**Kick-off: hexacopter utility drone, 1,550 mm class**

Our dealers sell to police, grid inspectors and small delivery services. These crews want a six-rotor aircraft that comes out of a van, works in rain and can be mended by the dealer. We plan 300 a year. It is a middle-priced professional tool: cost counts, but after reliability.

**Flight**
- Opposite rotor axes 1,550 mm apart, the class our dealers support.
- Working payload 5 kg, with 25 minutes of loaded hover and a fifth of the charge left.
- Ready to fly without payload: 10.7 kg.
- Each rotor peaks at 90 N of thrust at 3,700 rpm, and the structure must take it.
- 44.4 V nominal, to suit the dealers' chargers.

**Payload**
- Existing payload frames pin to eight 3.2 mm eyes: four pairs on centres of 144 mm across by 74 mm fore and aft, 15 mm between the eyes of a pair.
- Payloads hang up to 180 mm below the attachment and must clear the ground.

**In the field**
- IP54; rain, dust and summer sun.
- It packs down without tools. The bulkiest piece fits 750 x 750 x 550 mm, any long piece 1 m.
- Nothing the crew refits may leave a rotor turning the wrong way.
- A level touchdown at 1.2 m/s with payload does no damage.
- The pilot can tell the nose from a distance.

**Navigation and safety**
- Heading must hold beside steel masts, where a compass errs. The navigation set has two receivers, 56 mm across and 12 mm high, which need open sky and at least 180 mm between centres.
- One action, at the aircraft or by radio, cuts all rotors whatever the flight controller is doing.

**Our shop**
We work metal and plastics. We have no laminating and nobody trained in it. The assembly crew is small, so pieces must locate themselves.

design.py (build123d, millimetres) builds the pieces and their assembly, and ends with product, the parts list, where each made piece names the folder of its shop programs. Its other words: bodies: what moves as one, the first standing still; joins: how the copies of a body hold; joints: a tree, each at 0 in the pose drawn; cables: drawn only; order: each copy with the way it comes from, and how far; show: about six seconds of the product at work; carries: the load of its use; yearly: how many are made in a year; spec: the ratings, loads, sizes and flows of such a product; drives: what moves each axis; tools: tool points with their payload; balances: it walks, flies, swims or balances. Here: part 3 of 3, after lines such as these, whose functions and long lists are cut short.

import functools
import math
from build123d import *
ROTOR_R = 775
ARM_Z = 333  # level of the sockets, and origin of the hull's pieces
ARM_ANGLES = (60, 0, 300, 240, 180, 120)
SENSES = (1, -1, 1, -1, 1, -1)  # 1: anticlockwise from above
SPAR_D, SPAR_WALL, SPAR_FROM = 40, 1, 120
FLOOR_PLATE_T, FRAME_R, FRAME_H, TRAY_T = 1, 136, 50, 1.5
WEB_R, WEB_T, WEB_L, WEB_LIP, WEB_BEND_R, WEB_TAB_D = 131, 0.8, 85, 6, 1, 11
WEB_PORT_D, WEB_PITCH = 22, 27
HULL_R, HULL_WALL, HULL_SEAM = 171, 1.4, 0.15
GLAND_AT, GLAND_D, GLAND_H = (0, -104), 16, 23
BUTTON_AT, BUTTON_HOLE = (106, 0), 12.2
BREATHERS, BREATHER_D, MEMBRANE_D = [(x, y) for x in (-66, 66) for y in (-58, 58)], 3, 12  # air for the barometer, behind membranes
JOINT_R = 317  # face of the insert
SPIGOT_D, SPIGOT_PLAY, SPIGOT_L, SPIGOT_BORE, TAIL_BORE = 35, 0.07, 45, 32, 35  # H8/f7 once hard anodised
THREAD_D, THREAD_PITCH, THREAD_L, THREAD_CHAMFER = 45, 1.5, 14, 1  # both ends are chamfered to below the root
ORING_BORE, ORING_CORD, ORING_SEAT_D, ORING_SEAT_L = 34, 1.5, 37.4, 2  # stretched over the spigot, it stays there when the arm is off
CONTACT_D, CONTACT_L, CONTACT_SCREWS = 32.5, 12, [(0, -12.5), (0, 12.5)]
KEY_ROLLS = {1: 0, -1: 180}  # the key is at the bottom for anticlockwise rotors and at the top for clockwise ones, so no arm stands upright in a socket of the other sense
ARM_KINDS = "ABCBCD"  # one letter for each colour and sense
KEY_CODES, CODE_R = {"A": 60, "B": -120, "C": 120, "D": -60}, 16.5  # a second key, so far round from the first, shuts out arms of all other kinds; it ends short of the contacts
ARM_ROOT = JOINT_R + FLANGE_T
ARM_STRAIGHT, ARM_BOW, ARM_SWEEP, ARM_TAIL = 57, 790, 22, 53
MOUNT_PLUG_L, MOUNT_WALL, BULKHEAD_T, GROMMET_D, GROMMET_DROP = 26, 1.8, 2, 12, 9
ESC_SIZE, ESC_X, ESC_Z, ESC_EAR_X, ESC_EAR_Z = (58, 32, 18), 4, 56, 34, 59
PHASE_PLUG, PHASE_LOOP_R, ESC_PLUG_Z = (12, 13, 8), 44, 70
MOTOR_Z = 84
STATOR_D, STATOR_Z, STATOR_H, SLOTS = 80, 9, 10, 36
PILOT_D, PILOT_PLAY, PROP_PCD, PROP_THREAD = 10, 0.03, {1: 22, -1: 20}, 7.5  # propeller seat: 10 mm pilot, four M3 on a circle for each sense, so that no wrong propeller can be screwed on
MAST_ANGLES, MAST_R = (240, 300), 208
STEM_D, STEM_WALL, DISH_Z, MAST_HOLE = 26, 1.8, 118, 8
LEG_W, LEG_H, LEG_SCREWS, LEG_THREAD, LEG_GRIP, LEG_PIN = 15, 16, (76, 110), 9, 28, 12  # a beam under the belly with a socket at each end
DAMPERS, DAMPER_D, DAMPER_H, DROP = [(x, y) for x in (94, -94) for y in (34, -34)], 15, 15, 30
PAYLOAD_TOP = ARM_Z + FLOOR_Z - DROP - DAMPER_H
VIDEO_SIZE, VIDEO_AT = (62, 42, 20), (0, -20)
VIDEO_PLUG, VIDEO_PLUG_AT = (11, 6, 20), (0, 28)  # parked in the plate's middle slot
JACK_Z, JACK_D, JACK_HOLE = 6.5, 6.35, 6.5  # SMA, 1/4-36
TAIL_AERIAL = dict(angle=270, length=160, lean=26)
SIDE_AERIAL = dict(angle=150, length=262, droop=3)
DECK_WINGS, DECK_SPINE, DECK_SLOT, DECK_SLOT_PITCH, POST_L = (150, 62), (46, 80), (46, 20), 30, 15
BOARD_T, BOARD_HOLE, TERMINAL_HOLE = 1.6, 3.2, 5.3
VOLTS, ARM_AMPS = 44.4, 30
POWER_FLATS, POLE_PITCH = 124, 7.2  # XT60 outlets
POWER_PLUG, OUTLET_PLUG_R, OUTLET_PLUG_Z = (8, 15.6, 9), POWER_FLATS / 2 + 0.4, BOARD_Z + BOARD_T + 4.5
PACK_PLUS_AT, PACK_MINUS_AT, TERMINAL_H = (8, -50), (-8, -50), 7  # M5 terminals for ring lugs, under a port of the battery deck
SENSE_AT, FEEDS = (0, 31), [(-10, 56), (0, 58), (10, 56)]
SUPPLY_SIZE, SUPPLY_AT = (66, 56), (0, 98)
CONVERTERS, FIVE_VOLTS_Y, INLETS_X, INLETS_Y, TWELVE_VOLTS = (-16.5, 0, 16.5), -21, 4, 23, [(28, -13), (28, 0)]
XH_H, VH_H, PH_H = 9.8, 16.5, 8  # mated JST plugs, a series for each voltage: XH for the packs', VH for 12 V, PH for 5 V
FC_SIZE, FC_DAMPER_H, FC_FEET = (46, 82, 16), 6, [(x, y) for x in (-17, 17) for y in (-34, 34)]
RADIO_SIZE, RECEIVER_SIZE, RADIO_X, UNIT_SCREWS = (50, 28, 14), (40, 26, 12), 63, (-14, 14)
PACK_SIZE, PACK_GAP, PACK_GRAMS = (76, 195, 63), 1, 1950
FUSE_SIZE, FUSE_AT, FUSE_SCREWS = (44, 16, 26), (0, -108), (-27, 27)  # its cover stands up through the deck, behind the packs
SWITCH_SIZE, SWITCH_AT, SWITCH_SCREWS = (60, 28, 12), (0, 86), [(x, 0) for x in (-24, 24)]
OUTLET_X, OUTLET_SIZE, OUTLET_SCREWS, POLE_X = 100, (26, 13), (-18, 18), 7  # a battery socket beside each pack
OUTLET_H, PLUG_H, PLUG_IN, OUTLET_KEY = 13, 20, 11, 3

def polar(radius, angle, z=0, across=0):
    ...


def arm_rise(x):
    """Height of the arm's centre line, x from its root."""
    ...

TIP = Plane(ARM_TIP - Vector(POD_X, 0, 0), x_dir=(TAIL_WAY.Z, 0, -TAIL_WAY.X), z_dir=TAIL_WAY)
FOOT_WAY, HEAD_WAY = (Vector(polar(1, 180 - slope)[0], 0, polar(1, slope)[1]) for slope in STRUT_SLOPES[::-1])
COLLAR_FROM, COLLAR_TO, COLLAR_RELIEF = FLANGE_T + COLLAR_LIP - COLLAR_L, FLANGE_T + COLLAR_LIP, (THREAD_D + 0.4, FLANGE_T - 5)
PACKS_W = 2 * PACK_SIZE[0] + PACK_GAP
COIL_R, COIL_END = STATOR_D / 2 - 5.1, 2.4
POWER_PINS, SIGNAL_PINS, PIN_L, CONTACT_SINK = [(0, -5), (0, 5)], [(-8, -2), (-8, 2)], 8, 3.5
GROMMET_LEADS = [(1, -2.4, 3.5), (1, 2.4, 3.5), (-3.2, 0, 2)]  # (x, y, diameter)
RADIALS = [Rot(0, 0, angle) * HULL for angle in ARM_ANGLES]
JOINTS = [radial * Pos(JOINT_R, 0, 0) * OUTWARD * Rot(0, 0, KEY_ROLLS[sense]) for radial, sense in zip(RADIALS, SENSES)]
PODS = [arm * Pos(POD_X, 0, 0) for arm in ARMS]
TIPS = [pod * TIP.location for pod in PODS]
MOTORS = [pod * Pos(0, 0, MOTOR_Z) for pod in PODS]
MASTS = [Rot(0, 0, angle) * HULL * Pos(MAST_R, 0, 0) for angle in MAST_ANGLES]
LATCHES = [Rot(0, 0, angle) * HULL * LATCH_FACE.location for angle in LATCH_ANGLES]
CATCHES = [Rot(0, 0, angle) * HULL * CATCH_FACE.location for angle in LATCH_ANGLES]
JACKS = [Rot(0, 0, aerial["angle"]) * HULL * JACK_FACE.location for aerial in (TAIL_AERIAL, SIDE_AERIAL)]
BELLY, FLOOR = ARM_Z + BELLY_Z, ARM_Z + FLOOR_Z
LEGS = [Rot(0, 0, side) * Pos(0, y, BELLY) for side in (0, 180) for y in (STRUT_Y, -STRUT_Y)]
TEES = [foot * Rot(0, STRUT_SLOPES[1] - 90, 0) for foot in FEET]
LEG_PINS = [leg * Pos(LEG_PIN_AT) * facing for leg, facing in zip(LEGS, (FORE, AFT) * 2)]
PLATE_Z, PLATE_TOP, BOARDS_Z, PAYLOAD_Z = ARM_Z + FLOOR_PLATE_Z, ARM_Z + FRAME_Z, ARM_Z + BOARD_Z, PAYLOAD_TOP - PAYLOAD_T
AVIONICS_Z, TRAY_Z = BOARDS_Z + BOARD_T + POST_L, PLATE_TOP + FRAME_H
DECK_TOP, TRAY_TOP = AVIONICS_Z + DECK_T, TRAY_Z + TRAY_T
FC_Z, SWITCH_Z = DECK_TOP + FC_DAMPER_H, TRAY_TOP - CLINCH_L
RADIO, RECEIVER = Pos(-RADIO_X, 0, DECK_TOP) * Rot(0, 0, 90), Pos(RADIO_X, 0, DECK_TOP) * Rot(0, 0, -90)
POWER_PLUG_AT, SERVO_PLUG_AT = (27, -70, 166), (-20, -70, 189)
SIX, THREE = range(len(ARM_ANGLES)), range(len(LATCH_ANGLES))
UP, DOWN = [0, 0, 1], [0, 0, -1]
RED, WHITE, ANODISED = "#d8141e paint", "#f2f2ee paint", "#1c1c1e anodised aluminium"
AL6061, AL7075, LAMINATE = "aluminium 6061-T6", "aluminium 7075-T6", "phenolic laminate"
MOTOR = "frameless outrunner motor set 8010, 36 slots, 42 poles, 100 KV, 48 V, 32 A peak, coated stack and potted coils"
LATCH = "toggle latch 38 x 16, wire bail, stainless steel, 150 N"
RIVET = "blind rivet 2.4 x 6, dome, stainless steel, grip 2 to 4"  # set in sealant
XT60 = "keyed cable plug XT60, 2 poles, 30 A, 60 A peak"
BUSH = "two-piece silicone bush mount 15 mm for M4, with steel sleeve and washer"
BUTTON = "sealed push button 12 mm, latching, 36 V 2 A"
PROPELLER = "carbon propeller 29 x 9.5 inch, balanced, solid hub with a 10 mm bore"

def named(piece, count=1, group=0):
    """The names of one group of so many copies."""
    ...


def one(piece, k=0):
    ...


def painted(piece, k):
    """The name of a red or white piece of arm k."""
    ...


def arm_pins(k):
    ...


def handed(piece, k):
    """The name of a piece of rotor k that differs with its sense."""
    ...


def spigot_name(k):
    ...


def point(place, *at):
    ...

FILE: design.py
def way(place, *along):
    return [round(v, 6) for v in (Location((0, 0, 0), place.orientation) * Pos(*along)).position]


def made(folder, material, finish, **more):
    return {"folder": folder, "material": material, "finish": finish, **more}


def bought(name, material, finish, grams, *threads, **more):
    return {"bought": name, "material": material, "finish": finish, "grams": grams, **({"threads": list(threads)} if threads else {}), **more}


def thread(male, d, start, end, pitch=None):
    return {"male": male, "d": d, "pitch": pitch or {3: 0.5, 4: 0.7}[d], "from": list(start), "to": list(end)}


def tapped(points):
    return [thread(False, 3, (x, y, 0), (x, y, 7)) for x, y in points]


def standoff(length, grams):
    return bought(f"male-female hexagon standoff M3 x {length} + 6, 5.5 across flats, aluminium", "aluminium", ANODISED, grams,
                  thread(True, 3, (0, 0, 0), (0, 0, -6)), thread(False, 3, (0, 0, length), (0, 0, length - 6.5)))


def stainless(name, finish="stainless steel"):
    return {"bought": name, "material": "stainless steel 304", "finish": finish}


def black_screw(name):
    return stainless(name, "#2a2a2c stainless steel")


def put(names, start=None, travel=60, **more):
    return {"put": [names] if isinstance(names, str) else names, **({"from": list(start), "travel": travel} if start else {}), **more}


def group(name, *steps):
    return {"group": name, "steps": list(steps)}


def back(vector):
    return [-v for v in vector]


def lead(d, colour, points, start=None, end=None, place=Location()):
    """A cable through points of the frame; start and end are its headings at the two terminals."""
    path = [Vector(p) for p in points]
    legs = [(b - a) / (b - a).length ** 2 for a, b in zip(path, path[1:])]  # at each point the shorter leg leads
    ways = [Vector(start) if start else legs[0], *[a + b for a, b in zip(legs, legs[1:])], Vector(end) if end else legs[-1]]
    return {"d": d, "finish": f"{colour} rubber", "through": [["frame", point(place, *p), way(place, *w.normalized())] for p, w in zip(path, ways)]}

def arm_leads(k):
    out, radial, pod = (1, 0, 0), RADIALS[k], PODS[k]
    tail, nose = JOINT_R - SPIGOT_L - CONTACT_L, JOINT_R - SPIGOT_L + CONTACT_L
    grip, fc_z = OUTLET_PLUG_R + POWER_PLUG[2], FC_Z + 12 - ARM_Z
    c, s, _ = polar(1, ARM_ANGLES[k])
    fc_wall = min(FC_SIZE[0] / 2 / max(abs(c), 1e-6), FC_SIZE[1] / 2 / max(abs(s), 1e-6))
    along = lambda y: [(ARM_ROOT + x, y, arm_rise(x)) for x in (50, 140, 230, 320)]
    grommet = lambda x, y: [tuple(TIP.from_local_coords((GROMMET_DROP + x, y, z)) + Vector(ROTOR_R, 0, 0)) for z in (-10, -2, BULKHEAD_T)]
    plug_back = ROTOR_R + ESC_X - ESC_SIZE[0] / 2 - POWER_PLUG[2]
    leads = []
    for (_, y), (u, v, d), colour in zip(POWER_PINS, GROMMET_LEADS, ("black", "red")):  # minus, plus
        pole = math.copysign(POLE_PITCH / 2, y)
        contact, twist = (polar(y, share * KEY_ROLLS[SENSES[k]])[:2] for share in (1, 0.5))  # the pair turns with the key, so that plus is the same contact in every set
        leads.append(lead(d, colour, [(tail, *contact), (215, *twist), (SPAR_FROM, y, -11), (grip, pole, OUTLET_PLUG_Z)], back(out), back(out), radial))
        leads.append(lead(d, colour, [(nose, *contact), (ARM_ROOT + ARM_STRAIGHT, *twist), *along(y)[1:], *grommet(u, v), (plug_back, pole, ESC_PLUG_Z + 1)], out, out, radial))
    pins_z, (u, v, d) = -SIGNAL_PINS[0][0] * SENSES[k], GROMMET_LEADS[2]
    leads.append(lead(d, "white", [(fc_wall, 0, fc_z), (72, 0, fc_z), (92, 0, 1), (SPAR_FROM, 0, 1), (215, 0, pins_z), (tail, 0, pins_z)], out, out, radial))
    leads.append(lead(d, "white", [(nose, 0, pins_z), *along(0), *grommet(u, v), (plug_back, 0, ESC_PLUG_Z + 3)], out, out, radial))
    plug = ESC_X + (ESC_SIZE[0] + PHASE_PLUG[2]) / 2
    for n in (-1, 0, 1):  # the phases lie round the pod, so that the motor lifts out before it is unplugged
        start, z = 125 - 8 * n, ESC_PLUG_Z + 3.5 * n
        loop = [polar(PHASE_LOOP_R, start - 30, z + 2), polar(PHASE_LOOP_R, 55, z), polar(PHASE_LOOP_R - 1, 32, z)]
        leads.append(lead(2.2, "black", [polar(COIL_R + 1, start, MOTOR_Z + STATOR_Z - COIL_END), polar(COIL_R + 4, start - 7, z + 9), *loop, (plug, PHASE_PLUG[1] / 2, z)], DOWN, (0, -1, 0), pod))
    return leads


def mast_lead(k):
    """Down the stem, along the spar, and through the tail web to the flight controller."""
    side = (1, -1)[k]
    way_in = [(MAST_R, 0, DISH_Z + STEM_WALL), (MAST_R, 0, 40), (MAST_R, 0, 31), (MAST_R - 9, side * 5, 23), (172, side * 19, 17), (148, side * 34, 6)]
    aft = [point(MASTS[k] * Pos(-MAST_R, 0, 0), *p) for p in way_in]
    web = [(-side * WEB_PITCH, -r, ARM_Z) for r in (WEB_R + 4, WEB_R - 8)]
    return lead(2.5, "black", [*aft, *web, (-side * 26, -85, ARM_Z), (-side * 20, -FC_SIZE[1] / 2, FC_Z + 5)], DOWN, (0, 1, 0))


def battery_leads():
    """Plus of the left pack, main switch, minus of the right one; its plus, fuse, power board."""
    under, lug, top = TRAY_Z - 8.5, BOARDS_Z + BOARD_T + TERMINAL_H + 3, TRAY_Z + OUTLET_H + PLUG_H
    end, fuse, fore, aft = OUTLET_SIZE[0] / 2, FUSE_AT[1] + FUSE_SIZE[1] / 2, (0, 1, 0), (0, -1, 0)
    leads = []
    for side in (0, 180):  # each pack's leads arch to its plug, with slack to pull it
        for y, root, z, rise, hue in ((-POLE_X, -78, top - 6, 19, "red"), (POLE_X, -88, top + 4, 29, "black")):
            leads.append(lead(6, hue, [(PACKS_W / 2, root, z), (OUTLET_X - 3, root + 20, z + 7), (OUTLET_X, y - rise - 4, top + rise), (OUTLET_X, y, top)], (1, 0.4, 0), DOWN, Rot(0, 0, side)))
    for s, hue in ((1, "black"), (-1, "red")):
        leads.append(lead(6, hue, [(s * OUTLET_X, end, under), (s * 90, 52, under), (s * 62, 80, under), (s * SWITCH_SIZE[0] / 2, SWITCH_AT[1], SWITCH_Z - 6)], fore, (-s, 0, 0)))
    return leads + [
        lead(6, "red", [(OUTLET_X, -end, under), (90, -46, under), (64, -66, under), (34, -76, under), (14, fuse, under)], aft, aft),
        lead(6, "red", [(-14, fuse, under), (-3, -75, (under + lug) / 2), (*PACK_PLUS_AT, lug)], fore, fore),
        lead(6, "black", [(-OUTLET_X, -end, under), (-90, -52, under), (-58, -80, under - 4), (-28, -84, lug + 6), (*PACK_MINUS_AT, lug)], aft, fore),
        lead(1.5, "black", [(OUTLET_SIZE[1] / 2 - OUTLET_X, -POLE_X, under), (-76, 2, under + 4), (-60, 30, under + 4), (-34, 50, under + 4), (-20, 60, under + 1),
                            (-18, SWITCH_AT[1] - SWITCH_SIZE[1] / 2, SWITCH_Z - 6)], (1, 0, 0), fore),  # minus of the left pack, which feeds the switch's driver
    ]


def avionics_leads():
    top, fc, front, jack_back = BOARDS_Z + BOARD_T, FC_Z + 8, FC_SIZE[1] / 2, -HULL_WALL - 8.12
    fore, aft, low, switch = (0, 1, 0), (0, -1, 0), AVIONICS_Z - 3.6, (SWITCH_AT[1] - SWITCH_SIZE[1] / 2, SWITCH_Z - 6)
    video = (VIDEO_AT[1] - VIDEO_SIZE[1] / 2, PAYLOAD_TOP + 10)
    plug = lambda x, y, height: (SUPPLY_AT[0] + x, SUPPLY_AT[1] + y, top + height)
    gland = lambda x, y: [(GLAND_AT[0] + x, GLAND_AT[1] + y, z) for z in (FLOOR + 7, FLOOR + 4, BELLY - GLAND_H + 2, BELLY - GLAND_H - 1)]
    web = lambda angle: [polar(r, angle, ARM_Z) for r in (WEB_R - 8, WEB_R + 4)]
    return [
        *[lead(2.5, "red", [(x, y, top + XH_H), (x, y + 13, top + 20), (u + INLETS_X, 108, top + 20), plug(u + INLETS_X, INLETS_Y, XH_H)], UP, DOWN) for (x, y), u in zip(FEEDS, CONVERTERS)],  # pack voltage to each converter
        lead(2, "grey", [(*SENSE_AT, top + 4.5), (-3, 44, low - 1), (-12, 54, DECK_TOP + 4), (-12, front, fc + 4)], (0, 1, 1), aft),  # current and voltage signals
        *[lead(2.5, "orange", [plug(x, FIVE_VOLTS_Y, PH_H), (x - 3, 64, fc - 4), (u, front + 10, fc - 2), (u, front, fc - 2)], UP, aft) for x, u in zip(CONVERTERS, (-18, -4))],  # 5 V, twice
        lead(2, "orange", [plug(CONVERTERS[2], FIVE_VOLTS_Y, PH_H), (25, 62, DECK_TOP), (44, 42, DECK_TOP + 5), point(RECEIVER, -RECEIVER_SIZE[0] / 2, -8, 4)], UP, aft),  # 5 V from both regulators, straight to the control receiver
        lead(3.5, "black", [plug(*TWELVE_VOLTS[0], VH_H), (42, 74, low + 6), (55, 44, low), (57, 0, low), (54, -44, low), (36, -68, low + 4), (11, -93, low + 1), *gland(2, -0.8),
                            (9, -87, PAYLOAD_TOP + 6), (15, -72, PAYLOAD_Z - 14), (15, -70, 200), POWER_PLUG_AT], (1, -0.5, 0.3), (0.3, 0, -1)),  # 12 V to the payload
        lead(2, "orange", [(-12, -front, fc), (-16, -66, fc), (-10, -94, DECK_TOP + 2), (-3, -104, FLOOR + 16), *gland(-2.4, -1.2),
                           (-14, -87, PAYLOAD_TOP + 6), (-26, -72, PAYLOAD_Z - 14), SERVO_PLUG_AT], aft, DOWN),  # payload signal
        lead(2.5, "white", [plug(*TWELVE_VOLTS[1], VH_H), (48, 82, low + 7), (62, 46, low), (69, 0, low), (59, -46, low), (36, -73, low + 4), (5, -91, low + 1), *gland(-0.6, 2.3),
                            (-16, -92, video[1]), (-44, -70, video[1]), (-26, video[0] - 14, video[1]), (-22, video[0], video[1])], (1, -0.6, 0.3), fore),  # 12 V to the video transmitter
        lead(3, "black", [(0, VIDEO_AT[1] + VIDEO_SIZE[1] / 2, video[1] + 5), (0, 14, video[1] + 12), (*VIDEO_PLUG_AT, PAYLOAD_TOP + VIDEO_PLUG[2] / 2)], (0, 1, 0.8), DOWN),  # from the payload
        lead(1.5, "white", [(VIDEO_SIZE[0] / 2, VIDEO_AT[1], video[1]), (66, -50, video[1]), (84, -78, PAYLOAD_TOP + 6), (86, -82, PAYLOAD_Z - 18)], (1, 0, 0), DOWN),  # its whip
        lead(2, "grey", [(FC_SIZE[0] / 2, -10, FC_Z + 3), point(RECEIVER, 10, -RECEIVER_SIZE[1] / 2, 8)], (1, 0, 0), (1, 0, 0)),  # control receiver's signals
        lead(2, "grey", [(-FC_SIZE[0] / 2, 10, FC_Z + 3), point(RADIO, 10, -RADIO_SIZE[1] / 2, 8)], (-1, 0, 0), (-1, 0, 0)),  # data radio
        lead(2, "black", [point(RECEIVER, RECEIVER_SIZE[0] / 2, 0, 7), (56, -54, ARM_Z), (16, -100, ARM_Z), *web(TAIL_AERIAL["angle"]), point(JACKS[0], 0, 0, jack_back)], aft, way(JACKS[0], 0, 0, 1)),  # coaxial
        lead(2, "black", [point(RADIO, RADIO_SIZE[0] / 2, 0, 7), (-76, 43, ARM_Z), *web(SIDE_AERIAL["angle"]), point(JACKS[1], 0, 0, jack_back)], fore, way(JACKS[1], 0, 0, 1)),
        lead(2, "yellow", [point(RECEIVER, -RECEIVER_SIZE[0] / 2, 0, 7), (54, 44, ARM_Z + 2), (16, 56, switch[1]), (8, *switch)], fore, fore),  # remote stop, to the main switch
        lead(2, "yellow", [(*BUTTON_AT, BELLY + 18), (BUTTON_AT[0] - 2, 16, ARM_Z - 4), (84, 44, ARM_Z), (30, 56, switch[1] - 3), (18, *switch)], (0, 1, 1), fore),  # arming button, to the same
    ]


def arm_joins(k):
    tube, lower, upper = (painted(n, k) for n in ("arm tube", "lower cowl", "upper cowl"))
    spar, block, insert, mount, base, shaft = (one(n, k) for n in ("Spar", "Spar block", "Socket insert", "Motor mount", "Motor base", "Motor shaft"))
    spigot, bell = spigot_name(k), handed("motor bell", k)
    return [
        [spar, block, "glue"], *[[pin, block, "press"] for pin in named("Spar pin", 2, k)], [spar, "Lower hull-1", "glue"], [spar, "Upper hull-1", "glue"],
        [insert, spar, "glue"], *[[pin, seat, "press"] for pin in named("Key pin", 2, k) for seat in (insert, spar)],
        [one("Contact plug", k), spigot, "glue"], [one("Plug pin", k), spigot, "press"],
        [spigot, tube, "glue"], [mount, tube, "glue"], *[[pin, end, "press"] for pin, end in zip(arm_pins(k), (spigot, spigot, mount, mount))],
        [one("Arm grommet", k), mount, "press"], [upper, lower, "glue"], [lower, tube, "glue"], [lower, mount, "glue"], [upper, tube, "glue"],
        *[[ring, base, "press"] for ring in named("Bearing outer ring", 2, k)], [one("Stator stack", k), base, "glue"],
        *[[ring, shaft, "press"] for ring in named("Bearing inner ring", 2, k)], [shaft, bell, "press"], [one("Magnet ring", k), bell, "glue"],
        [one("Circlip", k), shaft, "snap"],
    ]


def spar_steps(k):
    out, (top, bottom), keys = way(RADIALS[k], 1, 0, 0), named("Spar pin", 2, k), zip(named("Key pin", 2, k), (0, KEY_CODES[ARM_KINDS[k]]))
    return [
        group(f"spar {k + 1}", put(one("Spar", k)), put(one("Spar block", k), back(out), 40), put(top, UP, 15), put(bottom, DOWN, 20),
              put(one("Socket insert", k), out, 55), put(one("Contact socket", k), out, 70), put(named("Contact screw", 2, k), out, 70), *[put(pin, way(JOINTS[k], *polar(1, angle)), 15) for pin, angle in keys]),
        put(f"@spar {k + 1}", out, 30),
    ]


def arm_steps(k):
    n, out, side, pins = k + 1, way(RADIALS[k], 1, 0, 0), way(RADIALS[k], 0, 1, 0), arm_pins(k)
    bearings = [list(pair) for pair in zip(named("Bearing outer ring", 2, k), named("Bearing inner ring", 2, k))]
    return [
        group(f"rotor {n}", put(handed("motor bell", k)), put(one("Motor shaft", k), UP, 50), put(one("Magnet ring", k), DOWN, 20), put(one("Upper shim", k), DOWN, 30)),
        group(f"motor {n}", put(one("Motor base", k)), put(bearings[0], DOWN, 15), put(one("Bearing spacer", k), UP, 25), put(bearings[1], UP, 15), put([one("Stator stack", k), one("Stator winding", k)], UP, 25),
              put(f"@rotor {n}", UP, 35), put(one("Lower shim", k), DOWN, 10), put(one("Circlip", k), DOWN, 10)),  # the press bears on the lower inner ring
        group(f"spigot {n}", put(spigot_name(k)), put(one("Contact plug", k), back(out), 25), put(one("Plug pin", k), way(JOINTS[k], -1, 0, 0), 10), put(one("O-ring", k), back(out), 60)),
        group(f"collar {n}", put(one("Lock collar", k)), put(one("Drag ring", k), out, 10)),
        group(f"mount {n}", put(one("Motor mount", k)), put(one("Arm grommet", k), way(TIPS[k], 0, 0, 1), 10)),
        group(f"arm {n}", put(painted("arm tube", k)), put(f"@collar {n}", back(out), 30), put(f"@spigot {n}", back(out), 70), put(f"@mount {n}", way(TIPS[k], 0, 0, 1), 35),
              put(pins[::2], side, 15), put(pins[1::2], back(side), 15), put(painted("lower cowl", k), DOWN, 50), put(painted("upper cowl", k), UP, 50),
              put(one("Speed controller", k), UP, 70), put(named("Controller screw", 2, k), UP, 65), put(one("Controller plug", k), path=[way(RADIALS[k], -7, 0, 0), [0, 0, 55]]), put(one("Phase plug", k), UP, 55),
              put(f"@motor {n}", UP, 50), put(named("Motor screw", 4, k), DOWN, 45)),
        put(f"@arm {n}", out, 70),
    ]


def mast_steps(k):
    return [group(f"mast {k + 1}", put(one("Mast clamp", k)), put(one("Clamp liner", k), way(MASTS[k], 1, 0, 0), 25), put(one("Mast stem", k), UP, 20)),
            put(f"@mast {k + 1}", way(MASTS[k], 1, 0, 0), 135), put(one("Clamp screw", k), way(MASTS[k], 0, 1, 0), 20),
            put(one("Mast grommet", k), UP, 105), put(one("Satellite receiver", k), UP, 20), put(one("Mast cap", k), UP, 20)]  # the lead is fed down once the holes are in line


def skid_steps(k):
    legs, fore = (2 * k, 2 * k + 1), way(LEGS[2 * k], 0, 1, 0)
    return [
        group(f"skid {k + 1}", put(one("Skid tube", k)), put(one("Skid tee", legs[0]), fore, 260), put(one("Skid tee", legs[1]), back(fore), 260),
              put(named("Strut", 2, k), way(TEES[legs[0]], 0, 0, 1), 30), put(named("Tee screw", 2, k), way(TEES[legs[0]], -1, 0, 0), 10),
              put(one("Red skid sleeve", k), (0, 1, 0), 230), put(one("Black skid sleeve", k), (0, -1, 0), 230),
              put(one("Skid plug", 2 * k), (0, 1, 0), 15), put(one("Skid plug", 2 * k + 1), (0, -1, 0), 15)),
        put(f"@skid {k + 1}", way(LEGS[legs[0]], *-HEAD_WAY), 40),
        *[step for n in legs for step in (put(one("Strut screw", n), way(LEG_PINS[n], 0, 0, 1), 30), put(one("Strut nut", n), way(LEG_PINS[n], 0, 0, -1), 10))],
    ]


def latch_steps(k):
    out = way(LATCHES[k], 0, 0, 1)
    return [put([one("Latch base", k), one("Latch lever", k)], out, 15), put(named("Latch rivet", 2, k), back(out), 15)]


def jack_steps(k):
    out = way(JACKS[k], 0, 0, 1)
    return [put(one("Antenna jack", k), back(out), 25), put(one("Jack nut", k), out, 15)]


def rotor_turns(turns):
    return {f"rotor {k + 1}": 360 * turns * SENSES[k] for k in SIX}


product = {
    "name": "Hexacopter utility drone, 1550 mm",
    "yearly": 300,
    "pieces": {
        "Lower hull": made("lower_hull", "ASA", RED),
        "Upper hull": made("upper_hull", "ASA", RED),
        "Dome": made("dome", "ASA", RED),
        "Backing plate": made("backing_plate", AL6061, "aluminium"),
        "Floor plate": made("floor_plate", AL6061, ANODISED),
        "Frame web": made("frame_web", "aluminium 5052-H32", "aluminium"),
        "Spar block": made("spar_block", AL6061, ANODISED),
        "Spar": made("spar", AL6061, ANODISED),
        "Socket insert": made("socket_insert", AL7075, ANODISED, threads=[thread(True, THREAD_D, (0, 0, 0), (0, 0, -THREAD_L), THREAD_PITCH)]),
        "Arm spigot A": made("arm_spigot_a", AL7075, ANODISED),
        "Arm spigot B": made("arm_spigot_b", AL7075, ANODISED),
        "Arm spigot C": made("arm_spigot_c", AL7075, ANODISED),
        "Arm spigot D": made("arm_spigot_d", AL7075, ANODISED),
        "Lock collar": made("lock_collar", AL6061, ANODISED, threads=[thread(False, THREAD_D, (0, 0, COLLAR_FROM), (0, 0, COLLAR_RELIEF[1]), THREAD_PITCH)]),
        "Red arm tube": made("arm_tube", AL6061, RED),
        "White arm tube": made("arm_tube", AL6061, WHITE),
        "Motor mount": made("motor_mount", "aluminium A356", "aluminium"),
        "Red lower cowl": made("pod_lower_cowl", "ASA", RED),
        "Red upper cowl": made("pod_upper_cowl", "ASA", RED),
        "White lower cowl": made("pod_lower_cowl", "ASA", WHITE),
        "White upper cowl": made("pod_upper_cowl", "ASA", WHITE),
        "Motor base": made("motor_base", AL6061, ANODISED),
        "Anticlockwise motor bell": made("motor_bell_anticlockwise", AL6061, ANODISED),
        "Clockwise motor bell": made("motor_bell_clockwise", AL6061, ANODISED),
        "Motor shaft": made("motor_shaft", "stainless steel 303", "stainless steel"),
        "Bearing spacer": made("bearing_spacer", AL6061, "aluminium"),
        "Anticlockwise propeller plate": made("propeller_plate_anticlockwise", AL6061, ANODISED),
        "Clockwise propeller plate": made("propeller_plate_clockwise", AL6061, ANODISED),
        "Mast clamp": made("mast_clamp", "aluminium A356", "aluminium"),
        "Mast stem": made("mast_stem", "ASA", RED),
        "Mast cap": made("mast_cap", "ASA", RED),
        "Leg beam": made("leg_beam", AL6061, ANODISED),
        "Strut": made("strut", AL7075, ANODISED),
        "Skid tee": made("skid_tee", "aluminium A356", "aluminium"),
        "Skid tube": made("skid_tube", AL7075, ANODISED),
        "Red skid sleeve": made("skid_sleeve", "foam", "#b5303a foam"),
        "Black skid sleeve": made("skid_sleeve", "foam", "#25272b foam"),
        "Payload plate": made("payload_plate", LAMINATE, "black plastic"),
        "Payload hanger": made("payload_hanger", AL6061, ANODISED),
        "Avionics deck": made("avionics_deck", LAMINATE, "black plastic"),
        "Battery deck": made("battery_deck", AL6061, ANODISED),
        "Power board": made("power_board", "FR4", "green"),
        "Supply board": made("supply_board", "FR4", "green"),
        "Anticlockwise propeller": bought(f"{PROPELLER} and four holes on {PROP_PCD[1]} mm, anticlockwise", "carbon fibre", "#3a3d40 plastic", 100),
        "Clockwise propeller": bought(f"{PROPELLER} and four holes on {PROP_PCD[-1]} mm, clockwise", "carbon fibre", "#3a3d40 plastic", 100),
        "Stator stack": bought(MOTOR, "laminated silicon steel on an aluminium spider", "steel", 75),
        "Stator winding": bought(MOTOR, "copper", "copper", 42),
        "Magnet ring": bought(MOTOR, "steel ring with neodymium magnets", "nickel", 62),
        "Bearing outer ring": {"bought": "BEARING 6801"},
        "Bearing inner ring": {"bought": "BEARING 6801"},
        "Upper shim": bought("shim ring 12 x 18 x 1, stainless, DIN 988", "stainless steel 304", "stainless steel", 1.1),
        "Lower shim": bought("shim ring 12 x 18 x 0.5, stainless, DIN 988", "stainless steel 304", "stainless steel", 0.55),
        "Circlip": bought("shaft circlip DIN 471 12 x 1, groove 11.5 x 1.1, stainless", "stainless spring steel", "stainless steel", 0.5),
        "Speed controller": bought("brushless speed controller, potted, IP67, 6 to 12 cells, 60 A, 80 A peak", "aluminium", "#4a4c50 anodised aluminium", 60),
        "Contact socket": bought("round hybrid contact socket, 2 x 60 A and 2 signal, 32.5 mm, contacts float 0.5 mm, two screws", "nylon, gold-plated brass", "#e0b020 plastic", 10),
        "Contact plug": bought("round hybrid contact plug, 2 x 60 A and 2 signal, 32.5 mm, keyed", "nylon, gold-plated brass", "#e0b020 plastic", 10),
        "O-ring": {"bought": f"ORING {ORING_BORE}x{ORING_CORD}"},
        "Drag ring": {"bought": "ORING 40x1.5"},
        "Dome gasket": bought("self-adhesive closed-cell EPDM sponge tape 6 x 3, 35 kPa at 25 per cent", "foam", "black foam", 2.5),
        "Clamp liner": bought("self-adhesive rubber tape 8 x 1", "rubber EPDM", "black rubber", 1.8),
        "Arm grommet": bought("sealing grommet for a 12 mm hole and three cables, IP67", "rubber EPDM", "black rubber", 0.7),
        "Vent membrane": bought("self-adhesive vent membrane 12 mm, IP67", "polyester", "white plastic", 0.05),  # ePTFE on an adhesive polyester carrier
        "Mast grommet": bought("sleeve grommet for an 8 mm hole and 2.5 mm cable, slit", "rubber EPDM", "black rubber", 0.5),
        "Pack bumper": bought("silicone sleeve 6 x 9 x 15", "silicone", "black rubber", 0.6),
        "Pack mat": bought("self-adhesive rubber tape 16 x 1", "rubber EPDM", "black rubber", 2.7),
        "Gap pad": bought("thermal gap pad 48 x 24 x 6, ultra-soft silicone, 3 W/mK, insulating, self-adhesive on one side", "silicone", "#8a9099 rubber", 21),
        "Main fuse": bought("bolt-down fuse 150 A 58 V, slow, in a covered panel holder", "nylon, tinned copper", "black plastic", 28, *[thread(False, 3, (x, 0, 0), (x, 0, -4)) for x in FUSE_SCREWS]),
        "Main switch": bought("solid-state battery switch 60 V, 120 A, 250 A peak, with soft start, a fused return lead for its driver, and isolated inputs for a button and a latched stop from a receiver channel", "aluminium", "#4a4c50 anodised aluminium", 55),
        "Rivet washer": stainless("ISO7089 M2.5"),
        "Key pin": stainless("ISO2338 4x6"),
        "Spar pin": stainless("ISO2338 4x6"),
        "Red arm pin": stainless("ISO2338 4x6", RED),
        "White arm pin": stainless("ISO2338 4x6", WHITE),
        "Plug pin": stainless("ISO2338 2x4"),
        "Latch base": bought(LATCH, "stainless steel 304", "stainless steel", 1.2),
        "Latch lever": bought(LATCH, "stainless steel 304", "stainless steel", 2.5),
        "Latch bail": bought(LATCH, "stainless steel 304", "stainless steel", 0.9),
        "Latch catch": bought("catch plate for toggle latch 38, 18 wide, stainless steel", "stainless steel 304", "stainless steel", 1),
        "Latch rivet": bought(RIVET, "stainless steel 304", "stainless steel", 0.4, set=True),
        "Catch rivet": bought(RIVET, "stainless steel 304", "#2a2a2c stainless steel", 0.4, set=True),
        "Cable gland": bought("cable gland M16 x 1.5, seal for three cables, nylon, IP68", "nylon", "black plastic", 6.4, thread(True, GLAND_D, (0, 0, 0), (0, 0, -7), 1.5)),
        "Gland nut": bought("gland locknut M16 x 1.5, nylon", "nylon", "black plastic", 1.3, thread(False, GLAND_D, (0, 0, 0), (0, 0, 5), 1.5)),
        "Arming button": bought(BUTTON, "stainless steel 304", "stainless steel", 5.8, thread(True, 12, (0, 0, 0), (0, 0, 12), 0.75)),
        "Button nut": bought("panel nut M12 x 0.75", "nickel brass", "nickel", 1.1, thread(False, 12, (0, 0, 0), (0, 0, 3), 0.75)),
        "Antenna jack": bought("SMA bulkhead jack with O-ring, 1/4-36", "brass", "gold", 3, thread(True, JACK_D, (0, 0, -HULL_WALL), (0, 0, 8), 0.706)),
        "Jack nut": bought("SMA panel nut, 1/4-36", "brass", "#2a2a2c nickel", 0.4, thread(False, JACK_D, (0, 0, 0), (0, 0, 2), 0.706)),
        "Tail antenna": bought("rod antenna 2.4 GHz, 160 mm, hinged SMA plug", "plastic", "#222428 plastic", 16, thread(False, JACK_D, (0, 0, 2.5), (0, 0, 8), 0.706)),
        "Side antenna": bought("rod antenna 900 MHz, 280 mm, hinged SMA plug", "plastic", "#222428 plastic", 28, thread(False, JACK_D, (0, 0, 2.5), (0, 0, 8), 0.706)),
        "Satellite receiver": bought("satellite receiver with patch antenna and compass, 56 mm, 5 V", "plastic", "white plastic", 30),
        "Flight controller": bought("flight controller, three inertial units, two barometers, two 5 V inputs", "aluminium", "#e0701c plastic", 70, *tapped(FC_FEET)),
        "Data radio": bought("telemetry radio 900 MHz, 5 V 1 W", "aluminium", "aluminium", 30, *tapped([(x, 0) for x in UNIT_SCREWS])),
        "Control receiver": bought("remote control receiver 2.4 GHz, 4 to 6 V", "plastic", "dark grey plastic", 15, *tapped([(x, 0) for x in UNIT_SCREWS])),
        "Video transmitter": bought("video transmitter with HDMI input, 12 V 6 W", "aluminium", ANODISED, 60, *tapped([(x, 0) for x in UNIT_SCREWS])),
        "Payload power plug": bought("keyed cable plug, 2 poles, 12 V 5 A", "nylon", "#d5d8dc plastic", 2),
        "Outlet plug": bought(XT60, "nylon, gold-plated brass", "#e0b020 plastic", 3),
        "Controller plug": bought("sealed keyed cable plug, 2 x 40 A and 2 signal, IP67", "nylon, gold-plated brass", "black plastic", 4),
        "Phase plug": bought("sealed keyed angled cable plug, 3 x 40 A, IP67", "nylon, gold-plated brass", "black plastic", 4),
        "Payload video plug": bought("micro HDMI cable plug", "plastic", "black plastic", 1.5),
        "Payload signal plug": bought("keyed servo cable plug, 3 poles", "nylon", "black plastic", 0.5),
        "Battery pack": bought("lithium battery pack 6S 22.2 V 22 Ah, 10 C, with protection board and thermistor", "lithium cells in heat-shrink", "#3a4a66 plastic", PACK_GRAMS),
        "Battery strap": bought("hook-and-loop battery strap 20 x 500", "fabric", "black fabric", 8, flexible=True),
        "Battery socket": bought("keyed panel socket, shrouded 7 mm pins, 120 A, 250 A peak", "nylon, gold-plated brass", "#e0b020 plastic", 20, *[thread(False, 3, (x, 0, 0), (x, 0, -4)) for x in OUTLET_SCREWS]),
        "Battery plug": bought("keyed anti-spark cable plug, sunk 7 mm female contacts, 120 A, 250 A peak", "nylon, gold-plated brass", "#e0b020 plastic", 14),
        "Skid plug": bought("rubber tube plug for tube 8 x 2", "rubber", "black rubber", 0.5),
        "Payload standoff": bought("hexagon standoff M4 x 30, female-female, 7 across flats, aluminium", "aluminium", "aluminium", 2.5, thread(False, 4, (0, 0, 0), (0, 0, DROP))),
        "Short standoff": standoff(POST_L, 1.1),
        "Long standoff": bought("hexagon standoff M3 x 50, female-female, 5.5 across flats, aluminium", "aluminium", ANODISED, 2.9, thread(False, 3, (0, 0, 0), (0, 0, FRAME_H))),
        "Payload damper": bought(BUSH, "silicone", "#d9dcdf rubber", 5),
        "Payload cushion": bought(BUSH, "silicone", "#d9dcdf rubber", 2.3),
        "Controller damper": bought("rubber buffer mount 8 x 6 M3, two studs 6 mm", "silicone on steel plates", "#d9dcdf rubber", 1.5,
                                    thread(True, 3, (0, 0, 0), (0, 0, -6)), thread(True, 3, (0, 0, FC_DAMPER_H), (0, 0, FC_DAMPER_H + 6))),
        "Clinch standoff": {"bought": "STANDOFF M3x6"},
        "Frame screw": {"bought": "ISO7380 M5x10"},
        "Column screw": {"bought": "ISO7380 M3x6"},
        "Contact screw": stainless("ISO4762 M3x12"),
        "Controller screw": stainless("TAPPING 2.9x9.5"),
        "Motor screw": black_screw("ISO4762 M4x10"),
        "Propeller screw": black_screw("ISO10642 M3x16"),
        "Clamp screw": stainless("ISO4762 M3x12"),
        "Leg screw": {"bought": "ISO7380 M4x12"},
        "Strut screw": black_screw(f"ISO4762 M3x{LEG_W + 5}"),
        "Strut nut": stainless("ISO10511 M3"),
        "Tee screw": stainless("ISO4026 M3x4"),
        "Standoff screw": {"bought": "ISO7380 M4x12"},
        "Damper screw": black_screw("ISO7380 M4x35"),
        "Hanger screw": black_screw("ISO7380 M3x10"),
        "Board screw": {"bought": "ISO7380 M3x6"},
        "Damper nut": {"bought": "ISO10511 M3"},
        "Unit screw": black_screw("ISO7380 M3x8"),
        "Deck screw": {"bought": "ISO7380 M3x6"},
    },
    "bodies": {
        "frame": ["Floor plate-1"],
        **{f"rotor {k + 1}": [*(handed(n, k) for n in ("motor bell", "propeller", "propeller plate")), *(one(n, k) for n in ("Motor shaft", "Magnet ring", "Bearing spacer", "Upper shim", "Lower shim", "Circlip")),
                              *named("Bearing inner ring", 2, k), *named("Propeller screw", 4, k)] for k in SIX},
    },
    # Glue is structural epoxy on anodised or etched metal, and methacrylate on ASA; gasket, liners, mats, gap pad, membranes and satellite receivers stick by adhesive tape
    # Every screw in metal has threadlocker or a lock nut. The frame's take 5 N m, the motors' 2.5, the propellers' 1.1 and the masts' 0.2.
    "joins": [
        ["Upper hull-1", "Lower hull-1", "glue"], ["Dome gasket-1", "Upper hull-1", "glue"],
        *[[post, plate, "press"] for post, plate in zip(named("Clinch standoff", 10), ["Floor plate-1"] * 8 + ["Battery deck-1"] * 2)],
        *[[piece, "Lower hull-1", "glue"] for piece in named("Backing plate", 4) + named("Vent membrane", len(BREATHERS))],
        *[[mat, "Battery deck-1", "glue"] for mat in named("Pack mat", 2)], ["Gap pad-1", "Floor plate-1", "glue"],
        *[[bumper, post, "press"] for bumper, post in zip(named("Pack bumper", 8), named("Short standoff", 12)[4:])],
        *[[one("Latch bail", k), one("Latch lever", k), "linked"] for k in THREE],
        *[join for k in SIX for join in arm_joins(k)],
        *[join for k in (0, 1) for join in (
            [one("Clamp liner", k), one("Mast clamp", k), "glue"], [one("Clamp liner", k), "Upper hull-1", "clamp"],
            [one("Mast stem", k), one("Mast clamp", k), "glue"], [one("Mast cap", k), one("Mast stem", k), "glue"],
            [one("Satellite receiver", k), one("Mast stem", k), "glue"], [one("Red skid sleeve", k), one("Skid tube", k), "press"], [one("Black skid sleeve", k), one("Skid tube", k), "press"],
            [one("Battery plug", k), one("Battery socket", k), "press"], [one("Mast grommet", k), one("Mast clamp", k), "press"],
            *[[one("Battery strap", k), pack, "tie"] for pack in named("Battery pack", 2)])],
        *[join for k in range(4) for join in (
            [one("Strut", k), one("Skid tee", k), "glue"], [one("Skid tee", k), one("Skid tube", k // 2), "glue"], [one("Skid plug", k), one("Skid tube", k // 2), "press"])],
    ],
    "joints": [{"name": f"rotor {k + 1}", "type": "hinge", "on": "frame", "moves": f"rotor {k + 1}", "at": point(MOTORS[k], 0, 0, STATOR_Z), "axis": UP} for k in SIX],
    "drives": [{"joint": f"rotor {k + 1}", "by": [one("Stator stack", k), one("Magnet ring", k)], "rated": 2, "peak": 3, "speed": 3700 * 6, "brake": False} for k in SIX],
    "tools": [{"on": "Payload plate-1", "at": [0, 0, PAYLOAD_Z], "payload_kg": 5}],
    "balances": True,

    # Rails
    #   44.4 V (50.4 full), 35 A in a loaded hover, 180 A peak: two packs in series through the main switch; keyed plugs, 8 AWG, a slow 150 A fuse, ring lugs on the power board, its shunt.
    #   5 V, 3 A, twice: two regulators of the supply board, each with its own fuse and lead from the power board, and its own input of the flight controller, which feeds data radio and satellite receivers.
    #   The control receiver takes its 5 V from both regulators, through a diode each on the supply board, and not through the flight controller.
    #   12 V, 4 A, fused with 5 A: the third regulator, with a fuse and lead of its own, to the payload plug and the video transmitter.
    #   On the supply board each voltage has a plug series of its own, so that no lead fits a socket of another voltage.
    # Motors 1 to 6 (30 A peak): a 40 A fuse and an outlet on the power board, 14 AWG pair, arm contacts, a sealed plug on the 60 A controller in the pod, another for the three phases.
    #   No brakes or encoders: the controllers sense the back voltage. A signal pair runs from the flight controller through the same contacts.
    # Sensors: inertial units and barometers in the flight controller; a satellite receiver in each mast, its lead down the stem; current and voltage from the power board.
    # Video: an HDMI lead from the payload to the transmitter.
    # Stop: the arming button, or from afar a channel of the control receiver, opens the main switch and cuts all drives, whatever the flight controller does. A lost radio link doesn't.
    #   The switch's driver runs on the left pack, whether the switch is open or shut, and holds a remote stop until the button is pressed off and on.
    # IP54 is that of hull and arms. The pods are open to the cooling air and drain; all that is live in them is potted or sealed.
    "cables": [*[cable for k in SIX for cable in arm_leads(k)], mast_lead(0), mast_lead(1), *battery_leads(), *avionics_leads()],
    "order": [
        put("Lower hull-1"), put(named("Backing plate", 4), UP, 50), put(named("Vent membrane", len(BREATHERS)), UP, 50),
        group("frame", put("Floor plate-1"), put(named("Clinch standoff", 8), DOWN, 10), put(named("Frame web", 6), UP, 20), *[step for k in SIX for step in spar_steps(k)],
              put(named("Frame screw", 12), DOWN, 15), put(named("Long standoff", 8), UP, 20), put(named("Column screw", 8), DOWN, 10)),
        put("@frame", UP, 60), put(["Cable gland-1", "Arming button-1"], DOWN, 25), put(["Gland nut-1", "Button nut-1"], UP, 25),
        put(named("Leg beam", 2), DOWN, 20), put(named("Leg screw", 8), UP, 20), put(named("Payload standoff", 4), DOWN, 20), put(named("Standoff screw", 4), UP, 20),
        put("Power board-1", UP, 60), put("Gap pad-1", UP, 60), put("Supply board-1", path=[[0, 0, 14], [0, -12, 0], [0, 0, 50]]), put(named("Board screw", 4), UP, 20),
        *[put(one("Outlet plug", k), way(RADIALS[k], 1, 0, 0), 12) for k in SIX], put(named("Short standoff", 4), UP, 20),
        group("avionics", put("Flight controller-1"), put(named("Controller damper", 4), DOWN, 15), put("Avionics deck-1", DOWN, 15), put(named("Damper nut", 4), DOWN, 10),
              put(["Data radio-1", "Control receiver-1"], UP, 20), put(named("Unit screw", 4), DOWN, 15)),
        put("@avionics", UP, 60), put(named("Board screw", 4, 1), UP, 30),
        group("tray", put("Battery deck-1"), put(named("Clinch standoff", 2, 4), UP, 10), put([*named("Battery socket", 2), "Main fuse-1", "Main switch-1"], DOWN, 20),
              put(named("Deck screw", 6), UP, 15), put(named("Deck screw", 2, 3), DOWN, 20), put(named("Pack mat", 2), UP, 10)),  # wired on the bench; the two lugs are screwed to the power board through the deck's tail port
        put("@tray", UP, 70), put(named("Frame screw", 12, 1), UP, 20), put(named("Short standoff", 12)[4:], UP, 20), put(named("Pack bumper", 8), UP, 20),
        group("upper hull", put("Upper hull-1"), *[step for k in THREE for step in latch_steps(k)], *jack_steps(0), *jack_steps(1)), put("@upper hull", UP, 70),
        *mast_steps(0), *mast_steps(1), *skid_steps(0), *skid_steps(1),
        group("payload mount", put("Payload plate-1"), put(named("Payload hanger", 4), DOWN, 20), put(named("Hanger screw", 4), UP, 15),
              put("Video transmitter-1", UP, 20), put(named("Unit screw", 2, 2), DOWN, 15), put(named("Payload damper", 4), UP, 20), put(named("Payload cushion", 4), DOWN, 15)),
        put("@payload mount", DOWN, 40), put(named("Damper screw", 4), DOWN, 45), put(["Payload power plug-1", "Payload signal plug-1", "Payload video plug-1"], DOWN, 20),
        *[step for k in SIX for step in arm_steps(k)],
        put([handed("propeller", k) for k in SIX], UP, 20), put([handed("propeller plate", k) for k in SIX], UP, 15), put(named("Propeller screw", 24), UP, 25),
        put("Battery pack-1", UP, 70), put("Battery pack-2", UP, 70), put(named("Battery strap", 2), in_place="tied"),  # closed by hook and loop
        put(named("Battery plug", 2), UP, 50), put("Dome gasket-1", UP, 40),
        group("dome", put("Dome-1"), *[put(names, way(CATCHES[k], 0, 0, side), 15) for k in THREE
                                       for names, side in ((one("Latch catch", k), 1), (named("Rivet washer", 2, k), -1), (named("Catch rivet", 2, k), 1))]),
        put("@dome", UP, 90), put(named("Latch bail", 3), in_place="opened"),  # the bails come on their levers and are swung over the hooks
        put("Tail antenna-1", way(JACKS[0], 0, 0, 1), 12), put("Side antenna-1", way(JACKS[1], 0, 0, 1), 12),
    ],
    "show": [{"move": rotor_turns(1), "seconds": 1.5}, {"move": rotor_turns(5), "seconds": 2, "steady": True},
             {"move": {f"rotor {k + 1}": 360 * SENSES[k] * (8 + SENSES[k]) for k in SIX}, "seconds": 1.5, "steady": True},
             {"move": {f"rotor {k + 1}": 360 * SENSES[k] * (9 + SENSES[k]) for k in SIX}, "seconds": 1}],
    "carries": [{"on": named("Payload hanger", 4), "newtons": 49}],
    "spec": {
        "grams": 6800 + 2 * PACK_GRAMS,
        "volts": VOLTS,
        "ip": 54,
        "loads": [{"on": "Motor mount-2", "newtons": 90, "way": UP}],  # peak thrust of one rotor, at 3700 rpm
    },
}
